Hand-over after my visit to the automation group of a domestic-appliance maker. They unload sheet-metal presses by hand. They want forty six-axis polar robots a year (arms that slew, tilt and run in and out) for cells that they build and look after themselves.

**What it must do**
- Carry 10 kg, gripper included, with the centre of mass up to 100 mm in front of the tool flange and 50 mm off its axis.
- Slew 200° at 90°/s, tilt 60° at 60°/s and reach 1,200 mm at 600 mm/s. The three wrist axes turn 360° each, at 180, 180 and 240°/s.
- With the arm level, bring the wrist's centre from 1.25 m or closer out to 2.0 m or farther from the slew axis. Nothing behind may swing past the fence at 1.4 m.
- Return to a taught point within 1 mm at full reach.
- Stay put when power fails, and let one person then free each axis singly.
- Have physical end stops on slew, tilt and reach, good for full speed. Shallow cells need the reach cut by up to 400 mm.

**What it meets**
- Four M20 floor anchors on a 480 mm square.
- Grippers to ISO 9409-1-40-4-M6. Older ones, to 63-4-M6, serve stations that don't need the last axis.
- The buyer's own cabinet, with 230 V and 48 V servo supplies and 24 V.
- Air at 6 bar, wanted at the wrist. No cable or hose may hang outside between column and wrist.

**Conditions**
Indoors, 10 to 40 °C, with metal dust and oil mist, two shifts a day. Their hoist lifts 500 kg. Their fitters must be able to change any motor with the base left anchored.

We build machines, with the usual works and suppliers behind us: moulders of plastics and rubber, foundries, forges, presswork, plate and tube shops, welding, machining, grinding, gear cutting, printing, electronics, and dealers in drives and bearings.

**Design reasoning**

**1. What the loads ask of each axis**

The payload weighs 98 N. With its offsets, it loads the last axis with 98 × 0.05 = 4.9 N m. At full reach I estimate the boom, ram, wrist and load at 670 N m about the shoulder and 200 kg m² about the column. At 30° up, about 59 kg slides on the ram axis and pulls back with 59 × 9.81 × sin 30° = 290 N. These masses are estimates until the first arm is weighed.

**2. The boom hangs beside the column**

A fork over the column would need two bearings in line across a boom 252 wide. One crossed-roller bearing, 80 × 165, on the column's side takes their place, and the harness passes through its middle. Its moment rating must still be worked out against the boom's overhang, slew's 900 N m and the jack's pull. The price is an offset of 375 from slew axis to boom centre, which bends the column sideways. The column is S235 tube, 244 × 8. Even 1,800 N m gives only 1,800 / 339 cm³ = 5 MPa in it. The weak place is the wall round the bearing's boss, so a diaphragm is welded in above the boss and another below.

**3. A jack tilts the boom**

A reducer on the shoulder would have to give 1,800 N m at peak round the harness hole. A 32 × 10 ball screw on a lever needs 1,800 / 0.170 = 10.6 kN. The motor drives its nut through gears of 20, 29 and 42 teeth. The lever changes with tilt, so the ratio runs from 225 at 30° up to 306 near level. The rating is taken at the worst end: 900 N m against 670.

**4. The ram rides on rails, not in a nose bush**

- **Boom.** It holds 1,200 of travel and a carriage 382 long, so it is 1,654 long. It is a 6063 extrusion, since one die gives the bevels, the thick shoulder wall and the ribs for the end screws.
- **Guides.** Two size 20 rails carry four blocks, 300 apart. A bush at the nose would be a third support and would fight the rails.
- **Droop.** The wrist's centre always hangs 1.7 m ahead of the front blocks, so the ram must have room to droop. The 140 ram has 6 all round at the nose and 4.9 to the rails. The front plate comes within 1.2, on the upper side. The ram droops away from it, but may swing up to it in a hard stop, which is to be tested.
- **Drive.** On a toothed belt, the ram would hang from the belt whenever the boom points up. I use a 25 × 25 ball screw with the brake on its own shaft. The brake's 4 N m holds 2π × 4 / 0.025 = 1,000 N.
- **Whirling.** 600 mm/s is 1,440 rpm. With both ends held straight over 1,622, a 21.5 root whirls near 2,240 rpm. A single bearing in front would bring that to about 1,540, so a spaced pair stands there. It floats 2 each way as the boom warms.

**5. Slewing without loose teeth**

A crossed-roller ring, 410 across, carries the turret. A belt, a 20:1 planetary reducer and a 24-tooth pinion on a fixed 96-tooth wheel give 114:1. Pinion and encoder stand in eccentric seats, which set each mesh to 0.02 of play. The encoder has its own pinion on the wheel, so it reads the axis and not the motor.

**6. Drives inside the wrist**

Nested shafts through the ram would wind up over their length and crowd out the hose. Each wrist axis therefore has its own motor and a 100:1 strain wave reducer. The last axis is a cartridge across the wrist body. The older 63-circle face is on the body's underside.

| Axis | Needed | Rated / peak | Motor speed |
|---|---|---|---|
| Slew | 200 kg m² to 90°/s | 640 / 900 N m | 1,714 rpm |
| Tilt | 670 N m | 900 / 1,800 N m | up to 3,060 rpm |
| Reach | 290 N | 520 / 1,500 N | 1,440 rpm |
| Roll | 22.5 N m | 40 / 82 N m | 3,000 rpm |
| Bend | 16.9 N m | 22 / 54 N m | 4,000 rpm |
| Turn | 4.9 N m | 7.8 / 28 N m | 4,000 rpm |

The wrist figures are for the payload alone, on the last flange. Hung from the underside, it asks 25.7 N m of roll. At its peak the slew pinion carries 225 N m, and its reducer is good for 260.

**7. Lines that stay inside**

The harness rises through the ring and column, crosses the hollow shoulder and follows the ram in an energy chain of radius 75. Steel liners guard it in the hollow wrist shafts, and a slip ring takes the last axis's lines across the bend joint. Air ends at a fitting on the head. Outside are only short motor leads: the slew motor's beside it on its shelf, the tilt motor's two in free loops behind the column, and the reach motor's across a gap of 3 at the tail.

**8. Stopping, holding and freeing**

Every axis has a brake. Six buttons on the base release them singly, each only while an enabling button is held. A 24 V battery can feed them. Slew and reach have switches ahead of their buffers; tilt has two bumpers. The front reach stop moves in steps of 100, up to 500. Its switch stays at the full stroke, so a shortened reach relies on the buffer alone.

**9. How the pieces are made, at forty a year**

- **Base, column, carriage:** S235 plate and tube, cut and welded, with S355 for the tilt stop's bar. Bearing seats are faced after welding.
- **Drum, gear case, cradle:** sand-cast ductile iron, because walls, lobes and bosses come in one piece. They have 1.5° of draft.
- **Motor housings, head, jack case:** aluminium 6061, turned or milled. No moulds to pay off.
- **Spur gears:** hobbed. The wheel's teeth are induction-hardened; the driving pinion is case-hardened.
- **Motor caps, gear guard:** printed in PA12.
- **Bought:** motors, reducers, bearings, rails, ball screws, brakes, encoders, buffers, chain, slip ring, sockets.

**10. Assembly and service**

1. Weld and machine the base; fit ring, wheel and drum.
2. Fit reducer and encoder to the gear case, lower it and set both eccentrics.
3. Bolt down the column; add motor, belt, shoulder bearing and cradle.
4. Build rails, carriage, ram and screw on the bench, slide them into the boom and aim the ram with shims.
5. Close the tail. Run the ram out before tightening the front bearing housing, so that the nut centres it.
6. Hang the boom, pin the jack, slide in the wrist.

For service, the slew and tilt motors unbolt from outside (with the boom slung first, since the tilt motor holds that axis's brake), the reach motor comes off with the tail plate once its hub, and the lock nut under it, have been taken off the screw (with the boom level and the ram tied to it first, since this axis's brake comes off too), and the wrist comes out of the ram as a unit. A hatch lets the belt be changed.

**11. Check against the brief**

| Target | Verdict |
|---|---|
| 10 kg with offsets | Met by calculation at all three wrist axes; tilt rests on estimated masses |
| Ranges | Met at the joints, but not all at once: with the boom 30° down, the wrist meets the floor at about half the stroke. With bend turned back under the ram, a gripper may stand only 38 above the flange's axis. Whether their stations and grippers allow both is still to be asked |
| Speeds | To be tested: tilt runs 2% over its motor's rated 3,000 rpm near level, and bend runs at 4,000 on a motor rated at 3,000 and allowed 6,000 |
| Wrist from 1.25 to 2.0 m | Met: 1.11 to 2.28 m |
| Tail inside 1.4 m | Met: 1.23 m, at the plug cup |
| Return within 1 mm | To be tested: mesh 0.32 and reducer 0.33 make 0.65 in slew alone; the other axes add theirs |
| Holding, single release | Brakes and buttons provided; prove each brake. With tilt's lifted and the ram run out, the boom sinks, and raising it by hand takes 670 / 2.24 = 300 N at the wrist, plus friction, so try whether one person can free each axis |
| End stops | Reach missed: about 19 J of motion on a 45 J buffer, but motor and gravity can add 1,790 N × 15 mm = 27 J, which makes 46 J. Both reach buffers must take more, with some to spare, but within the same 15 of travel, which leaves only 3 between the nut's bracket and the screw's front bearing housing; longer ones would shift the stop screws, and wider ones have only 38 between the carriage's side and the boom's rib. The stop screws also meet them with a round flank, 16 wide, where a buffer's joules are rated on a flat plate, so that contact must be worked out too. Slew missed while the drive pushes: about 250 J, without the motor's rotor, on 260 J, and over the buffer's 42 of travel, 97 from the axis, the motor can add 900 × 42 / 97 = 390 J. Tilt not shown: about 110 J of arm (200 kg m² at 60°/s) meets a bumper 14 thick without a rating in joules, while the motor can push on with 1,800 N m at the upper stop and about 2,240 at the lower, where the jack's lever is longer. Bumpers and stop sleeve must be sized for arm, rotor, motor and gravity, then tested |
| Reach cut by 400 | Met: up to 500 |
| Anchors, both tool faces, supplies, air | Met. The older face's rim is turned to the standard's 80, since the body's 90 would keep out a gripper that is centred on the rim; the flange's own screws stand on a circle of 66, so that their counterbores clear the rim by 3 |
| No lines outside, column to wrist | Met along the arm; the tilt motor's loops do hang outside, behind the column, and the buyer has yet to say if they may |
| 500 kg | 450 kg estimated; to be weighed |
| Motors changed in place | Met for slew and bend, and for tilt with the boom slung. To be tested for the three frameless motors, which are bonded into their housings and onto their shafts |
| Two shifts, dust, oil mist, 10 to 40 °C | To be tested, once the lives of screws, guides, bearings and reducers have been worked out |

Weak spots I accept:
- Give in its bearings may bring the reach screw's whirling speed down to about 1,800 rpm, so the first boom must be run at full speed.
- Tilt has no overtravel switch, and the wrist has only the controller's limits.
- The gripper's last length of hose hangs outside.

Two I don't accept. The felt wiper is squeezed by 2, but the ram droops up to 4 at the nose as the boom starts and stops, so it may lose touch on top in ordinary running and let in metal dust. It needs more squeeze than the droop, or a seat that follows the ram. And the slew buffer can suffice only if the switch has already cut the drive. Stronger slew buffers must be worked out for arm, rotor and motor together; they may need more room in the wheel's well and a stiffer block behind them.

I haven't drawn the new buffers for slew and reach yet, so the model that follows lacks them. Its release waits for both, and for the wiper and the tilt bumpers.

design.py (build123d, millimetres) builds the pieces and their assembly, and ends with product, the parts list, where each made piece names the folder of its shop programs. Its other words: bodies: what moves as one, the first standing still; joins: how the copies of a body hold; joints: a tree, each at 0 in the pose drawn; loops: pins that close a linkage; couples: gears, screws, belts and cables; cables: drawn only; order: each copy with the way it comes from, and how far; show: about six seconds of the product at work; stands: false if it is held, hung or bolted down; mounted: what a wall, door or bench holds; yearly: how many are made in a year; spec: the ratings, loads, sizes and flows of such a product; drives: what moves each axis; tools: tool points with their payload; tolerances: datums, sizes and fits that matter, by piece. Part 1 of 5:

FILE: design.py
"""Six-axis polar robot: slewing column, tilting boom beside it, sliding ram, roll-bend-turn wrist."""

from collections import Counter
from functools import cache
from math import acos, atan, atan2, cos, degrees, dist, hypot, pi, radians, sin, sqrt, tan

from build123d import *


# ---------------------------------------------------------------- axes and pose
SLEW, TILT, ROLL, BEND = -25, 2, 10, -15
SLEW_HALF, TILT_HALF, STROKE = 100, 30, 1200
SHOULDER_Z = 964
SHOULDER_Y = 249  # column axis to the boom's near face
BEND_X, TURN_Z = 1044, -109  # J5 along the boom, J6 below the ram's axis
SHELF_ANGLE = 45  # the motor shelf, from the boom's near side toward the nose

# ---------------------------------------------------------------- fits and fasteners
FIT = 0.04  # off the spigot that enters a bore
GRIP = 0.03  # on the shaft of a press fit
BEARING_GRIP = 0.01  # on a shaft in a ball bearing, k5
LIP_GRIP = 1.2  # off the bore of a lip seal
DOWEL_SLOT = 2  # a second dowel's slot is so much longer than wide
DRAFT = 1.5
PITCH = {2.5: 0.45, 3: 0.5, 4: 0.7, 5: 0.8, 6: 1, 8: 1.25, 10: 1.5, 12: 1.75, 16: 2}
CLEARANCE = {2.5: 2.9, 3: 3.4, 4: 4.5, 5: 5.5, 6: 6.6, 8: 9, 10: 11, 12: 13.5, 16: 17.5}
HEAD = {2.5: 4.5, 3: 5.5, 4: 7, 5: 8.5, 6: 10, 8: 13, 10: 16, 12: 18, 16: 24}
COUNTERBORE = {2.5: 5, 3: 6, 4: 8, 5: 10, 6: 11, 8: 15, 10: 18, 12: 20}
CONE = 2.24  # head of an ISO 10642 screw, in diameters
ABOVE = (Align.CENTER, Align.CENTER, Align.MIN)


def polar(r, angle):
    return r * cos(radians(angle)), r * sin(radians(angle))


def circle_of(pcd, count, start=0):
    return [polar(pcd / 2, start + 360 * k / count) for k in range(count)]


def corners(x, y, at=(0, 0)):
    return [(at[0] + i * x, at[1] + j * y) for i, j in ((1, 1), (-1, 1), (-1, -1), (1, -1))]


def mirrored(*points):
    """The points, and their images across x = 0."""
    return [*points, *((-p[0], *p[1:]) for p in reversed(points) if p[0])]


def moved(points, by):
    return [(x + by[0], y + by[1]) for x, y in points]


def up(z, points=((0, 0),)):
    """Places on a face that looks up."""
    return [Pos(x, y, z) for x, y in points]


def down(z, points=((0, 0),)):
    """Places on a face that looks down."""
    return [Pos(x, y, z) * Rot(180, 0, 0) for x, y in points]


def radial(d, z, count=1, start=0):
    """Places round a cylinder about z, looking outward."""
    return [Rot(0, 0, start + 360 * k / count) * Pos(d / 2, 0, z) * Rot(0, 90, 0) for k in range(count)]


def on(frame, places):
    return [frame * place for place in places]


def half_section(*steps):
    """Half the section of a round piece about z, from corners (diameter, z) or (diameter, z, chamfer)."""
    points, broken = [Vector(step[0] / 2, step[1]) for step in steps], []
    for k, (point, step) in enumerate(zip(points, steps)):
        neighbours = points[k - 1], points[(k + 1) % len(points)]
        broken += [point + (other - point).normalized() * step[2] for other in neighbours] if any(step[2:]) else [point]
    return Plane.XZ * Face(Wire.make_polygon(broken))


def tube_section(outside, bore, z0, z1, edge=0.5):
    inner = [(bore, z1, edge), (bore, z0, edge)] if bore else [(0, z1), (0, z0)]
    return half_section((outside, z0, edge), (outside, z1, edge), *inner)


def closed(bends, z):
    """A face at height z inside a chain of bends, each a corner or an arc through three points, joined by lines."""
    points, edges = [p for bend in bends for p in bend], []
    if sum(a.cross(b).Z for a, b in zip(points, points[1:] + points[:1])) < 0:
        bends = [bend[::-1] for bend in reversed(bends)]
    for bend, following in zip(bends, bends[1:] + bends[:1]):
        edges += [Edge.make_three_point_arc(*bend)] if len(bend) == 3 else []
        edges += [Edge.make_line(bend[-1], following[0])] if (bend[-1] - following[0]).length > 1e-6 else []
    return Pos(0, 0, z) * Face(Wire(edges))


def outline(points, z=0):
    """A polygon from corners (x, y) or (x, y, radius)."""
    flat, bends = [Vector(*p[:2]) for p in points], []
    for k, (corner, p) in enumerate(zip(flat, points)):
        a, b = (flat[k - 1] - corner).normalized(), (flat[(k + 1) % len(flat)] - corner).normalized()
        r, half = p[2] if len(p) > 2 else 0, acos(max(a.dot(b), -1)) / 2
        bends.append([corner + a * r / tan(half), corner + (a + b).normalized() * (r / sin(half) - r), corner + b * r / tan(half)] if r else [corner])
    return closed(bends, z)


def wrapped(circles, z=0):
    """The outline of a band drawn anticlockwise round circles (x, y, radius)."""
    sides = [degrees(atan2(b[1] - a[1], b[0] - a[0]) - acos((a[2] - b[2]) / dist(a[:2], b[:2]))) for a, b in zip(circles, circles[1:] + circles[:1])]
    sweeps = [(sides[k - 1], (sides[k] - sides[k - 1]) % 360) for k in range(len(circles))]
    return closed([[Vector(x, y) + Vector(*polar(r, start + sweep * t)) for t in (0, 0.5, 1)] for (x, y, r), (start, sweep) in zip(circles, sweeps)], z)


def octagon(across, flat, z=0, r=0):
    return outline([(*p, r) for p in mirrored((flat / 2, -across / 2), (across / 2, -flat / 2), (across / 2, flat / 2), (flat / 2, across / 2))], z)


def rectangle(x0, y0, x1, y1, z=0, r=0):
    return outline([(x0, y0, r), (x1, y0, r), (x1, y1, r), (x0, y1, r)], z)


def half_tooth(module, teeth, r, backlash):
    """Half the angle of a 20 degree involute tooth at radius r, in degrees."""
    pitch = module * teeth / 2
    involute = lambda a: tan(a) - a
    return degrees((pi * module / 2 - backlash) / (2 * pitch) + involute(radians(20)) - involute(acos(min(pitch * cos(radians(20)) / r, 1))))


def spur_outline(module, teeth, z, backlash):
    """Spur gear with a tooth on +x."""
    pitch = module * teeth / 2
    root, tip = pitch - 1.25 * module, pitch + module
    start = max(pitch * cos(radians(20)), root + 0.3 * module)
    flank = [(r, half_tooth(module, teeth, r, backlash)) for r in (start, (start + tip) / 2, tip)]
    foot, bends = flank[0][1] + degrees(0.18 * module / root), []
    for k in range(teeth):
        at = lambda r, angle: Vector(*polar(r, 360 * k / teeth + angle))
        bends += [[at(root, -foot)], [at(r, -a) for r, a in flank], [at(r, a) for r, a in reversed(flank)], [at(root, foot)]]
    return closed(bends, z)


def meshed(teeth, turned, toward, other_teeth):
    """How a gear must be turned to mesh with one that is turned so, and that sees it in this direction."""
    return toward + 180 + ((toward - turned) * teeth + 180) / other_teeth


def boss(places, d, height):
    with Locations(*places):
        Cylinder(d / 2, height, align=ABOVE)


def holes(places, *steps):
    """Holes from their steps (diameter, depth); the tool starts just clear of the face."""
    section = half_section((0, 0.2), (steps[0][0], 0.2), *((d, -depth) for d, depth in steps if d), (0, -steps[-1][1]))
    with Locations(*places):
        add(Solid.revolve(section, 360, Axis.Z), mode=Mode.SUBTRACT)


def drill(places, d, depth):
    holes(places, (d, depth))


def drill_blind(places, d, depth):
    """A hole that ends in the drill's point."""
    holes(places, (d, depth), (0, depth + 0.3 * d))


def bore(places, d, depth, lead=0.5):
    """A seat with a lead-in."""
    holes(places, (d + 2 * lead + 0.2, -0.1), (d, lead), (d, depth))


def tap(places, m, depth):
    """A blind thread, with its core drilled three pitches deeper."""
    holes(places, (m, depth), (m - PITCH[m], depth), (m - PITCH[m], depth + 3 * PITCH[m]))


def clear(places, m, depth):
    drill(places, CLEARANCE[m], depth)


def counterbore(places, m, depth, sink):
    holes(places, (COUNTERBORE[m], sink), (CLEARANCE[m], sink), (CLEARANCE[m], depth))


def countersink(places, m, depth):
    holes(places, (CONE * m + 0.2, -0.1), (CLEARANCE[m], (CONE * m - CLEARANCE[m]) / 2), (CLEARANCE[m], depth))


def dowel_slot(place, other, d, depth):
    """It points to the other fit that places the piece, and takes up the scatter of their distance"""
    with BuildSketch(Plane(place.position, x_dir=other.position - place.position, z_dir=place.z_axis.direction)) as seat:
        SlotCenterToCenter(DOWEL_SLOT, d)
    extrude(seat.sketch, -depth, mode=Mode.SUBTRACT)


def dowel_seats(places, d, depth):
    """For two dowels: a hole and a slot."""
    hole, slot = places
    drill([hole], d, depth)
    dowel_slot(slot, hole, d, depth)


def arc_slots(points, half, width, z, depth):
    """Slots about z for the screws of a flange that is turned so far each way to set it."""
    with BuildSketch(Plane.XY.offset(z)) as slots:
        for x, y in points:
            angle = degrees(atan2(y, x))
            SlotArc(Edge.make_circle(hypot(x, y), Plane.XY, angle - half, angle + half), width)
    return extrude(slots.sketch, depth, dir=(0, 0, -1), mode=Mode.PRIVATE)


def sector(inside, outside, half, z):
    """Of a ring, about +x."""
    return closed([[Vector(*polar(r, way * half * k)) for k in (-1, 0, 1)] for r, way in ((outside, 1), (inside, -1))], z)


def threads(places, m, depth, pitch=None, male=False):
    """The threads of a bought part."""
    return [{"male": male, "d": m, "pitch": pitch or PITCH[m], "from": tuple(p.position), "to": tuple((p * Pos(0, 0, -depth)).position)} for p in places]


# ---------------------------------------------------------------- standard parts
@cache
def make_screw(m, length):
    """ISO 4762"""
    with BuildPart() as screw:
        revolve(half_section((0, -length), (m, -length, 0.1 * m), (m, 0), (HEAD[m], 0), (HEAD[m], m, 0.1 * m), (0, m)), Axis.Z)
        with BuildSketch(Plane.XY.offset(m)):
            RegularPolygon(0.4 * m, 6, major_radius=False)
        extrude(amount=-0.55 * m, mode=Mode.SUBTRACT)
    return screw.part


@cache
def make_countersunk_screw(m, length):
    """ISO 10642"""
    with BuildPart() as screw:
        revolve(half_section((0, -length), (m, -length, 0.1 * m), (m, (1 - CONE) * m / 2), (CONE * m, 0), (0, 0)), Axis.Z)
        with BuildSketch():
            RegularPolygon(0.32 * m, 6, major_radius=False)
        extrude(amount=-0.4 * m, mode=Mode.SUBTRACT)
    return screw.part


@cache
def make_set_screw(m, length):
    """ISO 4026"""
    with BuildPart() as screw:
        revolve(half_section((0, -length), (m, -length, 0.12 * m), (m, 0), (0, 0)), Axis.Z)
        with BuildSketch():
            RegularPolygon(0.25 * m, 6, major_radius=False)
        extrude(amount=-0.5 * m, mode=Mode.SUBTRACT)
    return screw.part


@cache
def make_ring(outside, inside, length, edge=0.3):
    """Dowels, washers and other plain rings."""
    with BuildPart() as ring:
        revolve(tube_section(outside, inside, 0, length, edge), Axis.Z)
    return ring.part


@cache
def make_needle_bearing(shaft, outside, length):
    return make_ring(outside + 2 * GRIP, shaft + FIT, length)


@cache
def make_lip_seal(shaft, outside, length):
    return make_ring(outside + 0.2, shaft - LIP_GRIP, length, 0.8)


BUSH_L, LONG_BUSH_L = 3, 12


def make_bush(hole, length=BUSH_L):
    """Rubber sleeve that lines a cable's hole."""
    return make_ring(hole + 0.1, hole - 1.6, length, 0.2)


@cache
def make_outer_ring(d, outside, width):
    """Of a rolling bearing; the V is the track."""
    split, v = (d + outside) / 2 + 0.2, min(width, (outside - d) / 2) / 5
    with BuildPart() as ring:
        revolve(half_section((outside, 0, v / 4), (outside, width, v / 4), (split, width), (split, width / 2 + v), (split + 2 * v, width / 2), (split, width / 2 - v), (split, 0)), Axis.Z)
    return ring.part


@cache
def make_inner_ring(d, outside, width):
    """Of a rolling bearing; the balls or rollers are drawn as one ridge."""
    split, v = (d + outside) / 2 - 0.2, min(width, (outside - d) / 2) / 5
    land = split - 2 * v
    with BuildPart() as ring:
        revolve(half_section((d, 0, v / 4), (d, width, v / 4), (land, width), (land, width / 2 + v), (split, width / 2 + v), (split + 2 * v + 0.2, width / 2),
                             (split, width / 2 - v), (land, width / 2 - v), (land, 0)), Axis.Z)
    return ring.part


@cache
def make_lock_nut(d, outside, width):
    """DIN 981, with four slots."""
    with BuildPart() as nut:
        revolve(half_section((d, 0), (0.8 * outside, 0), (outside, 0.3 * width), (outside, width, 0.5), (d, width)), Axis.Z)
        with PolarLocations(outside / 2, 4):
            Box(4, outside / 8, width, align=ABOVE, mode=Mode.SUBTRACT)
    return nut.part


SOCKET_THREAD = 10


@cache
def make_socket(d, reach):
    """Round keyed panel socket, screwed in with its thread M d x 1.5."""
    with BuildPart() as socket:
        with BuildSketch():
            RegularPolygon(d / 2 + 2, 6, major_radius=False)
        extrude(amount=5)
        revolve(half_section((0, -SOCKET_THREAD), (d, -SOCKET_THREAD, 1), (d, reach, 1), (d - 5, reach), (d - 5, 8), (0, 8)), Axis.Z)
        with Locations((d / 2 - 3, 0, 8)):
            Box(2, 2, reach - 10, align=ABOVE)
    return socket.part


RECEPTACLE_T = 3
POWER_SHELL = dict(width=70, pitch=55.6, m=4, rear=61, thread=63.5, reach=23)  # MIL-DTL-5015, shell 40
SIGNAL_SHELL = dict(width=46, pitch=38.1, m=3, rear=37, thread=41.3, reach=21.5)  # MIL-DTL-38999 series III, shell 25


def shell_screws(shell, at=(0, 0)):
    return corners(shell["pitch"] / 2, shell["pitch"] / 2, at)


@cache
def make_receptacle(width, pitch, m, rear, thread, reach):
    """Round socket with a square flange."""
    with BuildPart() as shell:
        extrude(rectangle(-width / 2, -width / 2, width / 2, width / 2, r=3), RECEPTACLE_T)
        revolve(half_section((0, -SOCKET_THREAD), (rear, -SOCKET_THREAD, 0.5), (rear, 1), (thread, 1), (thread, reach, 1), (rear - 1, reach), (rear - 1, 6), (0, 6)), Axis.Z)
        clear(up(RECEPTACLE_T, corners(pitch / 2, pitch / 2)), m, RECEPTACLE_T)
    return shell.part


NIPPLE_THREAD = 5.5


@cache
def make_grease_nipple():
    """DIN 71412 A, M6"""
    with BuildPart() as nipple:
        with BuildSketch():
            RegularPolygon(3.5, 6, major_radius=False)
        extrude(amount=3)
        revolve(half_section((0, -NIPPLE_THREAD), (6, -NIPPLE_THREAD, 0.6), (6, 3), (4.9, 4.4), (4.9, 5.8), (6.5, 6.8), (6.5, 7.9), (3.2, 10.5), (0, 10.5)), Axis.Z)
        drill(down(-NIPPLE_THREAD), 2.5, NIPPLE_THREAD + 3)
    return nipple.part


def grease_way(places, depth):
    """A nipple's thread, and the way on from it."""
    holes(places, (6, NIPPLE_THREAD + 2), (5, NIPPLE_THREAD + 2), (5, depth))


@cache
def make_air_inlet(d):
    """Bulkhead with the plug of a 7.2 quick coupling outside and a push-in seat for the hose inside."""
    with BuildPart() as inlet:
        with BuildSketch():
            RegularPolygon(d / 2 + 2, 6, major_radius=False)
        extrude(amount=6)
        revolve(half_section((0, -SOCKET_THREAD), (d, -SOCKET_THREAD, 1), (d, 6), (12, 6), (12, 12), (9.5, 13), (9.5, 16), (12, 17), (12, 19), (10, 20), (10, 26, 0.5), (0, 26)), Axis.Z)
        holes(up(26), (7.2, 26), (4, 26), (4, 26 + SOCKET_THREAD))
    return inlet.part


# Past each end of J1 and J3 a dog first covers a switch's coil, and then a buffer must take the axis at its full speed; those drawn here are too weak while the drive pushes
SWITCH_L, SWITCH_W, SWITCH_H, SWITCH_GAP, SWITCH_HOLES = 32, 20, 8, 2, [(-8, -5.5), (-8, 5.5)]
SWITCH_COIL = 9  # toward +x of the switch's middle


@cache
def make_limit_switch():
    with BuildPart() as switch:
        extrude(rectangle(-SWITCH_L / 2, -SWITCH_W / 2, SWITCH_L / 2, SWITCH_W / 2, r=2), SWITCH_H)
        counterbore(up(SWITCH_H, SWITCH_HOLES), 3, SWITCH_H, 3)
    return switch.part


@cache
def make_standoff(length):
    """M3, male below and female above."""
    with BuildPart() as standoff:
        with BuildSketch():
            RegularPolygon(2.75, 6, major_radius=False)
        extrude(amount=length)
        boss(down(0), 3, 5)
        drill(up(length), 3, 6)
    return standoff.part


@cache
def make_earth_stud():
    """M6, with its nut, lock washer and lug."""
    with BuildPart() as stud:
        with BuildSketch():
            RegularPolygon(5, 6, major_radius=False)
        extrude(amount=10)
        boss(up(-6), 6, 22)
        boss(up(4), 13, 2)
    return stud.part


def key_on(d, width, proud, z0, z1, mode=Mode.ADD):
    """A parallel key on a shaft about z, toward +x, or its keyway."""
    extrude(rectangle(0, -width / 2, d / 2 + proud, width / 2, z0), z1 - z0, mode=mode)


OUTLET_D, OUTLET_L, OUTLET_DIP = 12, 18, 45
OUTLET_X, OUTLET_SHARE = 13, 0.72  # a servo's sockets stand so far off its middle, at this share of its length


def angle_outlets(across, length):
    """Of a servo's two angle sockets, for power and for feedback: turned to -x and toward the flange"""
    return [Pos(x, across / 2 + 8, OUTLET_SHARE * length) * Rot(0, -90 - OUTLET_DIP, 0) for x in (OUTLET_X, -OUTLET_X)]


@cache
def make_servo(flange, thick, across, flat, length, spigot, pcd, m, shaft, angled=False):
    """A servo motor's case with brake and encoder; its face lies on z = 0, its sockets, straight or angled, stand on +y."""
    with BuildPart() as case:
        extrude(rectangle(-flange / 2, -flange / 2, flange / 2, flange / 2, r=flange / 25), thick)
        extrude(octagon(across, flat, thick, r=across / 40), length - thick)
        revolve(tube_section(spigot - FIT, 0, -2.5, 1), Axis.Z)
        clear(up(thick, circle_of(pcd, 4, 45)), m, thick)
        drill(down(-2.5), shaft + 0.4, 0.3 * length)
        if across > 60:
            boss(up(length), 0.5 * across, 28)
            drill(up(length, cap_screws(across)), 4, 10)
            boss([Pos(x, across / 2 - 1, OUTLET_SHARE * length) * Rot(-90, 0, 0) for x in (-OUTLET_X, OUTLET_X)], 22, 16)
            if angled:
                boss(angle_outlets(across, length), OUTLET_D, OUTLET_L)
        else:
            boss(up(length), 0.5 * across, 4)
    return case.part


def cap_screws(across):
    return circle_of(0.72 * across, 4)


@cache
def make_servo_shaft(d, reach, key):
    with BuildPart() as shaft:
        revolve(tube_section(d, 0, -reach, d), Axis.Z)
        key_on(d, key, 0.4 * key, 2 - reach, -0.3 * reach)
    return shaft.part


@cache
def make_stator(outside, stack, ends, gap, bore_d):
    """Frameless motor: the stack stands on z = 0, with an end winding at each side and the Hall board above."""
    with BuildPart() as stator:
        revolve(tube_section(outside, gap, 0, stack, 0.3), Axis.Z)
        with PolarLocations((outside + gap) / 4 - 0.5, 18):
            with Locations((0, 0, -ends)):
                Box((outside - gap) / 2 - 4, gap / 7, stack + 2 * ends, align=ABOVE)
        revolve(tube_section(outside - 5, gap + 1, stack + ends, stack + ends + 1.6, 0.2), Axis.Z)
    return stator.part


@cache
def make_rotor(outside, stack, ends, gap, bore_d):
    with BuildPart() as rotor:
        revolve(tube_section(gap - 4, bore_d, 0, stack, 0.3), Axis.Z)
        with PolarLocations(gap / 2 - 1.6, 20):
            Box(1.6, gap / 9, stack, align=ABOVE)
    return rotor.part


@cache
def make_brake(outside, length, pcd, m, shaft, flat):
    """Spring-applied brake: coil body and armature on a flange, which lies on z = 0."""
    with BuildPart() as brake:
        revolve(half_section((shaft + 2, 0), (outside, 0, 0.3), (outside, length, 0.5), (shaft + 2, length), (shaft + 2, 0.45 * length),
                             (pcd - 2 * m, 0.45 * length), (pcd - 2 * m, 0.15 * length), (shaft + 2, 0.15 * length)), Axis.Z)
        clear(up(length, circle_of(pcd, 3)), m, length)
    return brake.part


def flatted_bore(shaft, flat, z0, z1):
    """A bore for a shaft whose flat, toward +x, is so deep."""
    with BuildSketch(Plane.XY.offset(z0)) as hole:
        Circle(shaft / 2)
        with Locations((shaft - flat, 0)):
            Rectangle(shaft, shaft, mode=Mode.SUBTRACT)
    extrude(hole.sketch, z1 - z0, mode=Mode.SUBTRACT)


def flat_on(shaft, flat, z0, z1):
    extrude(rectangle(shaft / 2 - flat, -shaft, shaft, shaft, z0), z1 - z0, mode=Mode.SUBTRACT)


@cache
def make_brake_disc(outside, length, pcd, m, shaft, flat):
    with BuildPart() as disc:
        boss(up(0.15 * length + 0.1), pcd - 2 * m - 1, 0.3 * length - 0.2)
        flatted_bore(shaft, flat, 0, length)
    return disc.part


@cache
def make_encoder(outside, length, pcd, m, shaft, flat):
    """Hollow absolute encoder, which shares the brake's screws: its reader."""
    with BuildPart() as reader:
        revolve(half_section((shaft + 2, 0), (outside, 0, 0.3), (outside, length, 0.3), (pcd - 2 * m, length), (pcd - 2 * m, 0.4 * length), (shaft + 2, 0.4 * length)), Axis.Z)
        countersink(up(length, circle_of(pcd, 3)), m, length)
    return reader.part


@cache
def make_encoder_ring(outside, length, pcd, m, shaft, flat):
    with BuildPart() as ring:
        boss(up(0.4 * length + 0.3), pcd - 2 * m - 2, 0.6 * length - 0.3)  # it turns inside the screws' heads
        flatted_bore(shaft + FIT, flat, 0, length)
    return ring.part


class HollowUnit:
    """Hollow strain wave unit: its flange seats on z = 0, its output looks up."""

    def __init__(self, **sizes):
        self.__dict__.update(sizes)
        self.flange_screws, self.output_screws, self.input_screws = circle_of(self.pcd, 12), circle_of(self.output_pcd, self.count), circle_of(self.input_pcd, 6)

    def housing(self):
        with BuildPart() as case:
            revolve(half_section((self.shaft + 1, -self.depth), (self.body, -self.depth, 0.8), (self.body, 0), (self.flange, 0), (self.flange, self.thick, 0.3), (self.body, self.thick),
                                 (self.body, self.face - 3, 0.8), (self.output + 1, self.face - 3), (self.output + 1, 2), (self.shaft + 1, 2)), Axis.Z)
            clear(up(self.thick, self.flange_screws), 3, self.thick)
        return case.part

    def output_flange(self):
        with BuildPart() as disc:
            revolve(tube_section(self.output, self.shaft + 1, 2.3, self.face), Axis.Z)
            drill(up(self.face, self.output_screws), self.m, 1.75 * self.m)
        return disc.part

    def input_shaft(self):
        with BuildPart() as shaft:
            revolve(half_section((self.bore, self.end), (self.input, self.end, 0.3), (self.input, -self.depth - 0.4), (self.shaft, -self.depth - 0.4), (self.shaft, self.face - 1), (self.bore, self.face - 1)), Axis.Z)
            drill(down(self.end, self.input_screws), 3, 5)
        return shaft.part


# ---------------------------------------------------------------- base, with the floor at z = 0
BASE_ACROSS, BASE_FLAT, BASE_H = 550, 340, 212
FOOT_T, FOOT_CLIP = 30, 20
FOOT_HOLE = 320
ANCHORS, ANCHOR_HOLE = corners(240, 240), 22  # M20
WALL_T, WALL_BEND = 8, 10  # the bends round the upright edges
TOP_T, TOP_HOLE, TIE_HOLES, RING_SEAT, RING_SINK = 20, 120, circle_of(150, 4, 45), 320, 0.5
WALL_H = BASE_H + RING_SINK - TOP_T - FOOT_T
WALL_SEAMS = (45, 180)  # bearings of the two upright welds
WINDOW_W, WINDOW_H, PANEL_RIM, PANEL_T = 264, 108, 18, 6  # connector panel, on the side that the jack's tail never passes
PANEL_Y = 6
PANEL = Plane((BASE_ACROSS / 2, PANEL_Y, FOOT_T + WALL_H / 2), x_dir=(0, 1, 0), z_dir=(1, 0, 0)).location
PANEL_SCREWS = [(x, y * (WINDOW_H + PANEL_RIM) / 2) for x in (-WINDOW_W / 2, 0, WINDOW_W / 2) for y in (-1, 1)]
POWER_AT, SIGNAL_AT, AIR_AT, EARTH_AT, RESCUE_AT = (26, 18), (106, 26), (106, -34), (12, -40), (62, -38)
SOCKET_D, AIR_D, RESCUE_D = 32, 16, 16  # M x 1.5
BOARD_T, STANDOFF = 1.6, 10
RELEASE_W, RELEASE_H, RELEASE_AT = 116, 92, (-71, 0)
RELEASE_HOLES = corners(RELEASE_W / 2 - 5, RELEASE_H / 2 - 5)
RELEASE_PLUGS = [(36, -25), (36, -37), (14, -37)]  # on the back of the board: from the cabinet, to the brakes, from the rescue socket
BUTTONS, ENABLE_AT, BUTTON_HOLE = [(17 * (k - 2.5), 26) for k in range(6)], (-36, -32), 13  # a brake lifts only while the enabling button is held too

RING_BORE, RING_D, RING_W, RING_STEP = 210, 410, 35, 3  # slewing ring; its outer ring stands higher by the step
RING_TOP = BASE_H + RING_STEP + RING_W
INNER_PCD = 240
INNER_BOLTS, OUTER_BOLTS = circle_of(INNER_PCD, 16), circle_of(372, 16, -5.25)
RING_NIPPLE = radial(RING_D, 19 - RING_STEP, start=60)
SLEW_MODULE, WHEEL_TEETH, PINION_TEETH = 3, 96, 24
SLEW_BACKLASH = 0.01  # off each gear's teeth: an eccentric sets each mesh to 0.02, which is 0.3 at the tool
TEETH_Z, TEETH_W = 275, 28
WHEEL_BODY, WHEEL_WELL, WHEEL_BORE, WHEEL_WEB, WHEEL_SINK = 278, 262, 180, 275, 12.5
JACKING_HOLES = circle_of(INNER_PCD, 4, 78.75)  # for the M8 that push the wheel off the ring
DOG_R, DOG_ANGLE, DOG_HALF = 114, 90 + SHELF_ANGLE, 20
STOP_INSIDE, STOP_OUTSIDE = 69, 128.5  # radii of dog and buffers, in the wheel's well
DOG_SCREWS, DOG_DOWELS = ([polar(r, DOG_ANGLE + side * angle) for side in (1, -1)] for r, angle in ((DOG_R, 11.25), (99, 6)))


@cache
def make_foot_plate():
    with BuildPart() as plate:
        extrude(octagon(BASE_ACROSS, BASE_ACROSS - 2 * FOOT_CLIP), FOOT_T)
        drill(up(FOOT_T), FOOT_HOLE, FOOT_T)
        drill(up(FOOT_T, ANCHORS), ANCHOR_HOLE, FOOT_T)
    return plate.part


def base_outline(inset=0):
    return octagon(BASE_ACROSS - 2 * inset, BASE_FLAT - 2 * inset * tan(pi / 8), r=WALL_BEND + WALL_T - inset)


def wall_between(start, end):
    extrude(base_outline(), WALL_H)
    extrude(base_outline(WALL_T), WALL_H, mode=Mode.SUBTRACT)
    extrude(outline([(0, 0), *(polar(BASE_ACROSS, start + (end - start) * k / 4) for k in range(5))]), WALL_H, mode=Mode.INTERSECT)


@cache
def make_front_wall():
    with BuildPart() as wall:
        wall_between(WALL_SEAMS[1] - 360, WALL_SEAMS[0])
        side = Pos(0, 0, -FOOT_T) * PANEL
        extrude(side * rectangle(-WINDOW_W / 2, -WINDOW_H / 2, WINDOW_W / 2, WINDOW_H / 2, r=10), -WALL_T, mode=Mode.SUBTRACT)
        drill(on(side, up(0, PANEL_SCREWS)), 5, WALL_T)
    return wall.part


@cache
def make_rear_wall():
    with BuildPart() as wall:
        wall_between(*WALL_SEAMS)
    return wall.part


@cache
def make_top_plate():
    with BuildPart() as plate:
        extrude(base_outline(), TOP_T)
        drill(up(TOP_T), TOP_HOLE, TOP_T)
        drill(up(TOP_T, TIE_HOLES), 8.5, TOP_T)  # for the harness's ties
        revolve(tube_section(RING_SEAT, RING_BORE - 10, TOP_T - RING_SINK, TOP_T + 1, 0), Axis.Z, mode=Mode.SUBTRACT)
        drill(up(TOP_T, INNER_BOLTS), 12, TOP_T)
    return plate.part


@cache
def make_connector_panel():
    w, h = WINDOW_W / 2 + PANEL_RIM, WINDOW_H / 2 + PANEL_RIM
    with BuildPart() as panel:
        extrude(rectangle(-w, -h, w, h, r=8), PANEL_T)
        clear(up(PANEL_T, PANEL_SCREWS), 5, PANEL_T)
        for at, shell in ((POWER_AT, POWER_SHELL), (SIGNAL_AT, SIGNAL_SHELL)):
            drill(up(PANEL_T, [at]), shell["rear"] + 1, PANEL_T)
            drill(up(PANEL_T, shell_screws(shell, at)), shell["m"], PANEL_T)
        for at, d in ((AIR_AT, AIR_D), (RESCUE_AT, RESCUE_D), (EARTH_AT, 6)):
            drill(up(PANEL_T, [at]), d, PANEL_T)
        drill(up(PANEL_T, moved(RELEASE_HOLES, RELEASE_AT)), 3, PANEL_T)
        drill(up(PANEL_T, moved([*BUTTONS, ENABLE_AT], RELEASE_AT)), BUTTON_HOLE, PANEL_T)
    return panel.part


@cache
def make_button_boot():
    """Seals a button's hole; its crown lies below the panel's face."""
    with BuildPart() as boot:
        revolve(half_section((9, 0), (BUTTON_HOLE + 0.2, 0, 0.3), (BUTTON_HOLE + 0.2, PANEL_T), (11, PANEL_T), (10, 4.5), (0, 4.5), (0, 3.2), (9, 3.2)), Axis.Z)
    return boot.part


@cache
def make_release_board():
    with BuildPart() as board:
        extrude(rectangle(-RELEASE_W / 2, -RELEASE_H / 2, RELEASE_W / 2, RELEASE_H / 2), BOARD_T)
        drill(up(BOARD_T, RELEASE_HOLES), 3.2, BOARD_T)
    return board.part


@cache
def make_slewing_inner_ring():
    with BuildPart() as ring:
        revolve(half_section((RING_BORE, 0, 1), (306, 0), (306, 11), (322, 19), (306, 27), (306, RING_W), (RING_BORE, RING_W, 1)), Axis.Z)
        clear(up(RING_W, INNER_BOLTS), 12, RING_W)
    return ring.part


@cache
def make_slewing_outer_ring():
    with BuildPart() as ring:
        revolve(half_section((306.2, 0), (RING_D, 0, 1), (RING_D, RING_W, 1), (306.2, RING_W), (306.2, 27 - RING_STEP), (322.2, 19 - RING_STEP), (306.2, 11 - RING_STEP)), Axis.Z)
        drill(up(RING_W, OUTER_BOLTS), 10, 25)
        grease_way(RING_NIPPLE, 46)
    return ring.part


@cache
def make_slew_wheel():
    seat, top = BASE_H + RING_W, TEETH_Z + TEETH_W
    with BuildPart() as wheel:
        extrude(spur_outline(SLEW_MODULE, WHEEL_TEETH, TEETH_Z, SLEW_BACKLASH), TEETH_W)
        revolve(half_section((0, seat - 5), (RING_BORE - FIT, seat - 5, 1), (RING_BORE - FIT, seat), (WHEEL_BODY, seat, 1), (WHEEL_BODY, TEETH_Z), (0, TEETH_Z)), Axis.Z)
        drill(up(top), WHEEL_WELL, top - WHEEL_WEB)
        bore(up(WHEEL_WEB), WHEEL_BORE, WHEEL_WEB, 1)
        counterbore(up(WHEEL_WEB, INNER_BOLTS), 12, WHEEL_WEB, WHEEL_SINK)
        tap(up(WHEEL_WEB, DOG_SCREWS), 12, 20)
        drill(up(WHEEL_WEB, DOG_DOWELS), 10, 13)
        drill(up(WHEEL_WEB, JACKING_HOLES), 8, WHEEL_WEB)
    return wheel.part


# ---------------------------------------------------------------- turret: z from the floor, the motor shelf toward -y
DRUM_D, DRUM_TOP, DRUM_WALL, DRUM_FLOOR, DRUM_SEAT = 444, 331, 22, 272, 260
DRUM_BOTTOM = RING_TOP - RING_STEP
DRUM_EYE, CASE_EYE = 152, 45  # radii of the cast openings
PINION_R, PINION_ANGLE, LOBE_R = SLEW_MODULE * (WHEEL_TEETH + PINION_TEETH) / 2, 51, 70
DRIVE_AT, SENSE_AT = mirrored(polar(PINION_R, PINION_ANGLE - 90))
DECK_TOP, CASE_TOP, CASE_WALL = 345, 428, 10
CASE_BACK_R, CASE_LOBE, CASE_POINT = 135, (166, -131, 60), (0, -277, 25)
DECK_R = (DRUM_D - DRUM_WALL) / 2
DECK_SCREWS = [(0, DECK_R), (0, -DECK_R), *mirrored(*(polar(DECK_R, a) for a in (60, 30, 0, -65)))]
DECK_DOWELS, DECK_PILOT = mirrored(polar(DECK_R, 15)), 7  # opened from their pilots and reamed through drum and gear case, which then stay a pair
RIB_BOLTS, POST_BOLT = mirrored((0, 100), (58, 58), (100, 0)), (0, -100)  # inside the column
COLUMN_BOLTS = [*RIB_BOLTS, POST_BOLT]
FOOT_SCREWS = mirrored((138, -202), (207, -154))
SEAT_Z, SEAT_D, SEAT_BORE, SEAT_PCD = DECK_TOP - 1, 124, 90, 109  # planetary reducer, size 90
SEAT_SCREWS = circle_of(SEAT_PCD, 8, 22.5)
# Each pinion stands off the middle of its seat, along the wheel's rim: turned in its slots, the seat moves it 0.26 into or out of mesh
ECCENTRIC, SET_ANGLE, SEAT_FLANGE = 1, 15, 122
DRIVE_SEAT, SENSE_SEAT = mirrored(*moved([polar(-ECCENTRIC, PINION_ANGLE)], DRIVE_AT))
DRIVE_OFF, SENSE_OFF, CARRIER_TURN = (0, ECCENTRIC), polar(ECCENTRIC, 180 - PINION_ANGLE), PINION_ANGLE - 90
CARRIER_D, CARRIER_T, CARRIER_ROOM, CARRIER_HUB, CARRIER_FLOOR = 98, 5, 82, 36, 270.5
CARRIER_WINDOW, REDUCER_SPIGOT = 24, 30
CARRIER_SCREWS = moved(circle_of(SEAT_PCD, 8, 22.5 - CARRIER_TURN), DRIVE_OFF)
REDUCER_Z = SEAT_Z + CARRIER_T
GREASE_D, GREASE_FROM, GREASE_TO = 10, 149, 224  # the tube that leads grease onto the wheel's teeth
GREASE_MOUTH = radial(2 * GREASE_TO, TEETH_Z + TEETH_W / 2, start=6)
DOG_H, DOG_SINK = DRUM_TOP - SWITCH_H - SWITCH_GAP - WHEEL_WEB, 13
SLEW_BUFFER_W, SLEW_BUFFER_H, SLEW_BUFFER_L, SLEW_BUFFER_SCREWS = 56, 44, 60, mirrored((16, 0))
SWITCH_ANGLE = SLEW_HALF + DOG_HALF + 1 - degrees(SWITCH_COIL / DOG_R)  # trips 1 degree past the range
STOP_ANGLE = SLEW_HALF + DOG_HALF + 3 + degrees(atan(SLEW_BUFFER_L / 2 / STOP_INSIDE))  # meets the dog 3 degrees past it
BLOCK_Z, BLOCK_BOLTS, BLOCK_DOWELS, BLOCK_DOWEL_SINK = WHEEL_WEB + 2, mirrored((23, -117)), moved([(0, 10), (0, -10)], POST_BOLT), 13
SLEW_BUFFERS = [Rot(0, 0, side * STOP_ANGLE) * Plane((-side * SLEW_BUFFER_L / 2, STOP_INSIDE + SLEW_BUFFER_W / 2, BLOCK_Z + SLEW_BUFFER_H / 2), x_dir=(0, 1, 0), z_dir=(side, 0, 0)).location
                for side in (1, -1)]
SLEW_SWITCHES = [Rot(0, 0, side * SWITCH_ANGLE) * Pos(0, DOG_R, DRUM_TOP) * Rot(0, 0, 90 + side * 90) * Rot(180, 0, 0) for side in (1, -1)]
SHELF_W, SHELF_END, SHELF_TOP = 200, -375, 440
MOTOR_AT = (0, -276)
SLEW_MOTOR = dict(flange=180, thick=12, across=152, flat=72, length=148, spigot=114.3, pcd=200, m=12, shaft=24)
MOTOR_HOLE, MOTOR_SCREWS = 118, circle_of(SLEW_MOTOR["pcd"], 4, 45)  # M10 in the flange's 13.5: the motor shifts 1.7 each way to tension the belt
BELT_HATCH_R, BELT_LID_R, BELT_LID_T = 37, 52, 3  # over the large pulley, with room for a finger beside it
BELT_HATCH_AT = moved([polar(20, PINION_ANGLE - 90)], DRIVE_AT)[0]
BELT_LID_SCREWS = moved([polar(45, PINION_ANGLE - 90 + angle) for angle in (-100, -35, 35, 100)], BELT_HATCH_AT)
BOX_W, BOX_FRONT, BOX_BACK, BOX_BOTTOM, BOX_WALL = 136, -348, -250, 377, 4
BOX_NOTCH = rectangle(-BOX_W / 2 - 0.5, BOX_FRONT, BOX_W / 2 + 0.5, BOX_BACK + 12, BOX_BOTTOM - 0.5)
BOX_SCREWS = mirrored((59, -332), (59, -300))
LEAD_AT, LEAD_HOLE = (-40, -168), 26  # the slew motor's leads
BELT_PITCH, BELT_TEETH, BELT_W, BELT_Z = 5, 120, 25, 401  # HTD 5M
SMALL_TEETH, LARGE_TEETH, REDUCER_RATIO = 28, 40, 20
OUTPUT_Z, OUTPUT_SCREWS, OUTPUT_DOWEL, OUTPUT_DOWEL_SINK = REDUCER_Z - 34, circle_of(42, 6), polar(21, 30), 10
NEEDLE = (20, 26, 12)  # HK2012
STUB_L = NEEDLE[2] + 1  # into the pinion's second bearing, in the carrier's hub
SENSOR_FLOOR, SENSOR_SCREWS = 326, circle_of(48, 3)


@cache
def make_slew_dog():
    with BuildPart() as dog:
        extrude(Rot(0, 0, DOG_ANGLE) * sector(STOP_INSIDE, STOP_OUTSIDE, DOG_HALF, 0), DOG_H)
        counterbore(up(DOG_H, DOG_SCREWS), 12, DOG_H, DOG_SINK)
        drill(down(0, DOG_DOWELS), 10, 13)
    return dog.part


@cache
def make_slew_buffer():
    """Cellular polyurethane on a steel back, which lies on z = 0."""
    with BuildPart() as buffer:
        extrude(rectangle(-SLEW_BUFFER_W / 2, -SLEW_BUFFER_H / 2, SLEW_BUFFER_W / 2, SLEW_BUFFER_H / 2, r=3), SLEW_BUFFER_L)
        counterbore(up(SLEW_BUFFER_L, SLEW_BUFFER_SCREWS), 6, SLEW_BUFFER_L, SLEW_BUFFER_L - 4)
    return buffer.part


@cache
def make_buffer_block():
    """Hangs under the deck, and backs both buffers."""
    inner, outer = (Vector(*tuple((SLEW_BUFFERS[1] * Pos(side * SLEW_BUFFER_W / 2, 0, 0)).position)[:2]) for side in (-1, 1))
    with BuildPart() as block:
        extrude(closed([[inner], [outer, Vector(0, -outer.length), Vector(-outer.X, outer.Y)], [Vector(-inner.X, inner.Y)]], BLOCK_Z), DRUM_TOP - BLOCK_Z)
        tap(up(DRUM_TOP, BLOCK_BOLTS), 10, 19)
        dowel_seats(up(DRUM_TOP, BLOCK_DOWELS), 10, BLOCK_DOWEL_SINK)
        tap([p for seat in SLEW_BUFFERS for p in on(seat, up(0, SLEW_BUFFER_SCREWS))], 6, 13)
    return block.part


def drum_outline(z, inset=0):
    with BuildSketch(Plane.XY.offset(z)) as plan:
        Circle(DRUM_D / 2 - inset)
        with Locations(DRIVE_AT, SENSE_AT):
            Circle(LOBE_R - inset)
        fillet([v for v in plan.vertices() if abs(hypot(v.X, v.Y) - DRUM_D / 2 + inset) < 0.01 and v.Y < -1], 10)
    return plan.sketch


def case_outline(z, inset=0):
    return wrapped([(x, y, r - inset) for x, y, r in mirrored(CASE_POINT, CASE_LOBE, (0, 0, CASE_BACK_R))], z)


@cache
def drum_casting():
    with BuildPart() as drum:
        extrude(drum_outline(DRUM_BOTTOM, -(DRUM_TOP - DRUM_BOTTOM) * tan(radians(DRAFT))), DRUM_TOP - DRUM_BOTTOM, taper=DRAFT)
        extrude(-drum_outline(DRUM_TOP, DRUM_WALL).face(), DRUM_TOP - DRUM_FLOOR, taper=DRAFT, mode=Mode.SUBTRACT)
        fillet(drum.edges().filter_by_position(Axis.Z, DRUM_FLOOR - 0.1, DRUM_FLOOR + 0.1), 3)
        with Locations((0, 0, DRUM_BOTTOM)):
            Cone(DRUM_EYE, DRUM_EYE + 1, DRUM_FLOOR - DRUM_BOTTOM, align=ABOVE, mode=Mode.SUBTRACT)
    return drum.part


@cache
def make_grease_tube():
    length = GREASE_TO - GREASE_FROM
    with BuildPart() as tube:
        boss(down(0), GREASE_D, length)
        grease_way(up(0), length)
    return tube.part


@cache
def make_drum():
    with BuildPart() as drum:
        add(drum_casting())
        drill(down(DRUM_BOTTOM), RING_D + 0.2, RING_STEP)  # the eccentrics take up this play
        counterbore(up(DRUM_FLOOR + 3, OUTER_BOLTS), 10, 30, DRUM_FLOOR + 3 - DRUM_SEAT)
        drill(up(DRUM_TOP, [DRIVE_SEAT]), CARRIER_D + 4, DRUM_TOP - CARRIER_FLOOR + 0.5)
        drill(up(CARRIER_FLOOR, [DRIVE_SEAT]), CARRIER_HUB, CARRIER_FLOOR - TEETH_Z + STUB_L + 2)
        drill(GREASE_MOUTH, GREASE_D + 0.2, DRUM_WALL + 6)
        tap(up(DRUM_TOP, DECK_SCREWS), 8, 18)
        drill(up(DRUM_TOP, DECK_DOWELS), 8, DRUM_TOP - DRUM_BOTTOM)  # through, to drive the dowels out
    return drum.part


@cache
def case_casting():
    lean = (CASE_TOP - DRUM_TOP) * tan(radians(DRAFT))
    with BuildSketch(Plane.XY.offset(CASE_TOP)) as room:
        add(case_outline(0, CASE_WALL))
        with Locations(*FOOT_SCREWS):
            Circle(12, mode=Mode.SUBTRACT)
        for x, y in RIB_BOLTS:  # each thread stands in a rib of the wall
            way = degrees(atan2(y, x))
            with Locations(*moved([polar(40, way)], (x, y))):
                SlotCenterToCenter(80, 26, rotation=way, mode=Mode.SUBTRACT)
        offset(amount=-6)
        offset(amount=6)  # rounds the corners
    with BuildPart() as case:
        extrude(case_outline(DRUM_TOP, -lean), CASE_TOP - DRUM_TOP, taper=DRAFT)
        extrude(drum_outline(DRUM_TOP), DECK_TOP - DRUM_TOP, taper=DRAFT)
        extrude(-room.sketch.face(), CASE_TOP - DECK_TOP, taper=DRAFT, mode=Mode.SUBTRACT)
        with Locations((*POST_BOLT, DECK_TOP)):
            Cone(15 + lean, 15, CASE_TOP - DECK_TOP, align=ABOVE)
        fillet(case.faces().filter_by_position(Axis.Z, DECK_TOP - 0.1, DECK_TOP + 0.1).sort_by_distance((0, 0, DECK_TOP))[0].edges(), 2)
        with Locations((0, 0, DRUM_TOP)):
            Cone(CASE_EYE, CASE_EYE + 1, DECK_TOP - DRUM_TOP, align=ABOVE, mode=Mode.SUBTRACT)
    return case.part


@cache
def make_gear_case():
    with BuildPart() as case:
        add(case_casting())
        extrude(BOX_NOTCH, CASE_TOP, mode=Mode.SUBTRACT)
        for at, d, screws in ((DRIVE_SEAT, CARRIER_D, moved(SEAT_SCREWS, DRIVE_AT)), (SENSE_SEAT, SEAT_BORE, moved(SEAT_SCREWS[::2], SENSE_SEAT))):
            drill(up(CASE_TOP, [at]), SEAT_D, CASE_TOP - SEAT_Z)
            bore(up(SEAT_Z, [at]), d, SEAT_Z - DRUM_TOP)
            drill(up(SEAT_Z, screws), 5, SEAT_Z - DRUM_TOP)
        counterbore(up(DECK_TOP, DECK_SCREWS), 8, DECK_TOP - DRUM_TOP, 8)
        drill(up(DECK_TOP, DECK_DOWELS), 8, DECK_TOP - DRUM_TOP)
        tap(up(CASE_TOP, COLUMN_BOLTS), 12, 22)
        tap(up(CASE_TOP, FOOT_SCREWS), 8, 16)
        counterbore(up(DECK_TOP, BLOCK_BOLTS), 10, DECK_TOP - DRUM_TOP, DECK_TOP - SEAT_Z)
        drill_blind(down(DRUM_TOP, BLOCK_DOWELS), 10, 10)
        tap([p for switch in SLEW_SWITCHES for p in on(switch, up(0, SWITCH_HOLES))], 3, 7)
    return case.part


def carrier_section():
    hub = TEETH_Z - STUB_L - 1
    return half_section((0, hub), (CARRIER_HUB - FIT, hub, 1), (CARRIER_HUB - FIT, CARRIER_FLOOR), (CARRIER_D - FIT, CARRIER_FLOOR, 1), (CARRIER_D - FIT, SEAT_Z), (SEAT_FLANGE, SEAT_Z, 0.5),
                        (SEAT_FLANGE, REDUCER_Z, 0.5), (0, REDUCER_Z))


def carrier_window():
    return rectangle(-CARRIER_D, -CARRIER_D, -CARRIER_WINDOW, CARRIER_D, TEETH_Z + TEETH_W + 3)


@cache
def make_pinion_carrier():
    """An eccentric cage, seated in the deck and in the drum's floor, for the reducer and the pinion's second bearing; -x looks to the wheel."""
    with BuildPart() as carrier:
        revolve(carrier_section(), Axis.Z)
        bore(up(REDUCER_Z, [DRIVE_OFF]), SEAT_BORE, REDUCER_SPIGOT + 1)
        drill(up(REDUCER_Z, [DRIVE_OFF]), CARRIER_ROOM, REDUCER_Z - TEETH_Z + 0.5)
        bore(up(TEETH_Z - 0.5, [DRIVE_OFF]), NEEDLE[1], STUB_L + 1)
        extrude(carrier_window(), -TEETH_W - 10, mode=Mode.SUBTRACT)
        add(arc_slots(CARRIER_SCREWS, SET_ANGLE, 6, REDUCER_Z, CARRIER_T), mode=Mode.SUBTRACT)
        drill(radial(SEAT_FLANGE, SEAT_Z + CARRIER_T / 2, start=180 - CARRIER_TURN), 2.8, 20)  # for the pin wrench that turns it
    return carrier.part

@cache
def make_reducer_housing():
    with BuildPart() as housing:
        revolve(half_section((63.4, -REDUCER_SPIGOT), (SEAT_BORE - FIT, -REDUCER_SPIGOT, 1), (SEAT_BORE - FIT, 0), (118, 0), (118, 8, 0.5), (90, 8), (90, 48, 2), (19.4, 48), (19.4, 4), (63.4, 4)), Axis.Z)
        clear(up(8, SEAT_SCREWS), 5, 8)
    return housing.part


@cache
def make_reducer_output():
    with BuildPart() as output:
        revolve(tube_section(63, 0, OUTPUT_Z - REDUCER_Z, 3.5), Axis.Z)
        bore(down(OUTPUT_Z - REDUCER_Z), 25, 6)
        drill(down(OUTPUT_Z - REDUCER_Z, OUTPUT_SCREWS), 6, 13)
        drill(down(OUTPUT_Z - REDUCER_Z, [OUTPUT_DOWEL]), 6, 8)
    return output.part


@cache
def make_reducer_input():
    with BuildPart() as shaft:
        revolve(tube_section(19, 0, 4, 80), Axis.Z)
        key_on(19, 6, 2.4, 52, 78)
    return shaft.part


@cache
def make_slew_pinion():
    height = OUTPUT_Z - TEETH_Z
    with BuildPart() as pinion:
        extrude(spur_outline(SLEW_MODULE, PINION_TEETH, 0, SLEW_BACKLASH), TEETH_W + 2)
        revolve(half_section((0, TEETH_W), (60, TEETH_W), (60, height, 0.5), (25 - FIT, height), (25 - FIT, height + 5, 0.5), (0, height + 5)), Axis.Z)
        revolve(tube_section(NEEDLE[0], 0, -STUB_L, 2, 1), Axis.Z)
        counterbore(down(0, OUTPUT_SCREWS), 6, height, 10)
        dowel_slot(*up(height, [OUTPUT_DOWEL, (0, 0)]), 6, OUTPUT_DOWEL_SINK)
    return pinion.part


def pitch_radius(teeth):
    return BELT_PITCH * teeth / (2 * pi)


PULLEY_FLANGE, BELT_LAND, BELT_BACK = 3, 0.57, 1.17
BELT_SPAN = dist(MOTOR_AT, DRIVE_AT)


@cache
def make_pulley(teeth, shaft, key, flanges):
    """HTD 5M with a flange below and perhaps above, a keyway on +x and a set screw opposite it; a groove lies on +x."""
    rim = pitch_radius(teeth) - BELT_LAND
    with BuildPart() as pulley:
        with BuildSketch(Plane.XY.offset(-1)):
            Circle(rim)
            with PolarLocations(rim - 0.55, teeth):
                Circle(1.75, mode=Mode.SUBTRACT)
        extrude(amount=BELT_W + 2)
        boss((down(-1) + up(BELT_W + 1))[:flanges], 2 * rim + 7, PULLEY_FLANGE - 1)
        drill(up(BELT_W + PULLEY_FLANGE), shaft, BELT_W + 2 * PULLEY_FLANGE)
        key_on(shaft, key, 0.4 * key + 0.2, -PULLEY_FLANGE, BELT_W + PULLEY_FLANGE, Mode.SUBTRACT)
        drill(radial(2 * rim, BELT_W / 2, start=180), 5, rim)
    return pulley.part


@cache
def make_slew_belt():
    """Round the small pulley at the origin and the large one on +x, with a tooth in the middle of each wrap."""
    small, large = pitch_radius(SMALL_TEETH), pitch_radius(LARGE_TEETH)
    band = lambda out: wrapped([(0, 0, small + out), (BELT_SPAN, 0, large + out)])
    pitch_line, inner = band(0).outer_wire(), BELT_LAND + 0.55
    start = pitch_line.param_at_point((-small, 0))
    along = [(start + k / BELT_TEETH) % 1 for k in range(BELT_TEETH)]
    way = 1 if (pitch_line % start).Y < 0 else -1
    with BuildPart() as belt:
        with BuildSketch():
            add(band(BELT_BACK))
            add(band(-BELT_LAND), mode=Mode.SUBTRACT)
            with Locations(*(pitch_line @ t + Vector(0, 0, way).cross(pitch_line % t) * inner for t in along)):
                Circle(1.5)
        extrude(amount=BELT_W)
    return belt.part


def sensor_cup_section():
    floor = SENSOR_FLOOR - SEAT_Z
    return half_section((0, floor - 7), (SEAT_BORE - FIT, floor - 7, 1), (SEAT_BORE - FIT, 0), (SEAT_FLANGE, 0), (SEAT_FLANGE, 8, 0.5), (76, 8, 0.5), (76, floor), (0, floor))


@cache
def make_sensor_cup():
    floor = SENSOR_FLOOR - SEAT_Z
    with BuildPart() as cup:
        revolve(sensor_cup_section(), Axis.Z)
        bore(up(floor, [SENSE_OFF]), 36, 7)
        add(arc_slots(SEAT_SCREWS[::2], SET_ANGLE, 6, 8, 8), mode=Mode.SUBTRACT)
        countersink(down(floor - 7, moved(SENSOR_SCREWS, SENSE_OFF)), 4, 7)
    return cup.part


@cache
def make_slew_encoder():
    with BuildPart() as encoder:
        revolve(half_section((10.4, -10), (36 - FIT, -10, 0.5), (36 - FIT, 0), (58, 0, 0.5), (58, 48, 2), (0, 48), (0, 12), (10.4, 12)), Axis.Z)
        drill(down(0, SENSOR_SCREWS), 4, 7)
    return encoder.part


@cache
def make_encoder_shaft():
    with BuildPart() as shaft:
        revolve(tube_section(10, 0, -34, 11), Axis.Z)
        flat_on(10, 1, -34, -11)
    return shaft.part


SENSE_Z, SENSE_W, SENSE_HUB, SENSE_SET = 290, 12, 24, 18


@cache
def make_encoder_pinion():
    with BuildPart() as pinion:
        extrude(spur_outline(SLEW_MODULE, PINION_TEETH, 0, SLEW_BACKLASH), SENSE_W)
        revolve(half_section((0, 1), (26, 1), (26, SENSE_HUB, 0.5), (0, SENSE_HUB)), Axis.Z)
        bore(up(SENSE_HUB), 10, SENSE_HUB)
        drill(radial(26, SENSE_SET), 4, 13)
    return pinion.part


@cache
def make_pulley_box():
    w, inner = BOX_W / 2, BOX_W / 2 - BOX_WALL
    with BuildPart() as box:
        extrude(outline(mirrored((w, BOX_FRONT, 3), (w, BOX_BACK)), BOX_BOTTOM), CASE_TOP - BOX_BOTTOM)
        extrude(outline(mirrored((inner - 12, BOX_FRONT + BOX_WALL, 9), (inner - 12, -282, 3), (inner, -282, 8.5), (inner, BOX_BACK + 20)), BOX_BOTTOM + BOX_WALL), CASE_TOP, mode=Mode.SUBTRACT)
        counterbore(down(BOX_BOTTOM, BOX_SCREWS), 5, CASE_TOP - BOX_BOTTOM, 10)
    return box.part


def motor_cap(across, flat, step, height):
    """Encoder cover of a servo: a stepped, chamfered cup with four screw posts."""
    skirt, crown = across - 6, across - 18
    extrude(octagon(skirt, flat * skirt / across, r=3), step)
    extrude(octagon(crown, flat * crown / across, step, r=3), height - step)
    extrude(octagon(crown - 6, flat * (crown - 6) / across, r=3), height - 3, mode=Mode.SUBTRACT)
    boss(up(0, cap_screws(across)), 12, height - 1)
    counterbore(up(height, cap_screws(across)), 4, height, height - CAP_POST)


SLEW_CAP_H, TILT_CAP_H, CAP_POST = 47, 52, 22


@cache
def make_slew_motor_cap():
    with BuildPart() as cap:
        motor_cap(SLEW_MOTOR["across"], SLEW_MOTOR["flat"], 16, SLEW_CAP_H)
    return cap.part


# ---------------------------------------------------------------- column: z from the floor, the boom on +y
COLUMN_D, COLUMN_WALL, COLUMN_TOP, CAP_T = 244, 8, 1042, 6
SLEEVE_D, SLEEVE_TOP = 260, 660
WELD_GAP = 1.5  # all round what slides over or into the raw tube
SLEEVE_WALL = (SLEEVE_D - COLUMN_D) / 2 - WELD_GAP
CAP_SCREWS = circle_of(COLUMN_D - COLUMN_WALL, 4, 45)
GUSSET_T, GUSSET_H, GUSSET_KNEE = 8, 110, -140
BOSS_D, BOSS_BORE, BOSS_END = 130, 100, 92  # the shoulder's boss
GLAND_Z = 735  # the tilt motor's socket
GLAND = radial(COLUMN_D, GLAND_Z, start=115)
STOP_BAR_D, STOP_SLEEVE_D, STOP_BAR_AT = 40, 70, (0, -188)  # from the shoulder's axis
UPPER_DIAPHRAGM_T, LOWER_DIAPHRAGM_T, DIAPHRAGM_HOLE = 20, 12, 100  # they hold the column round above and below the boss
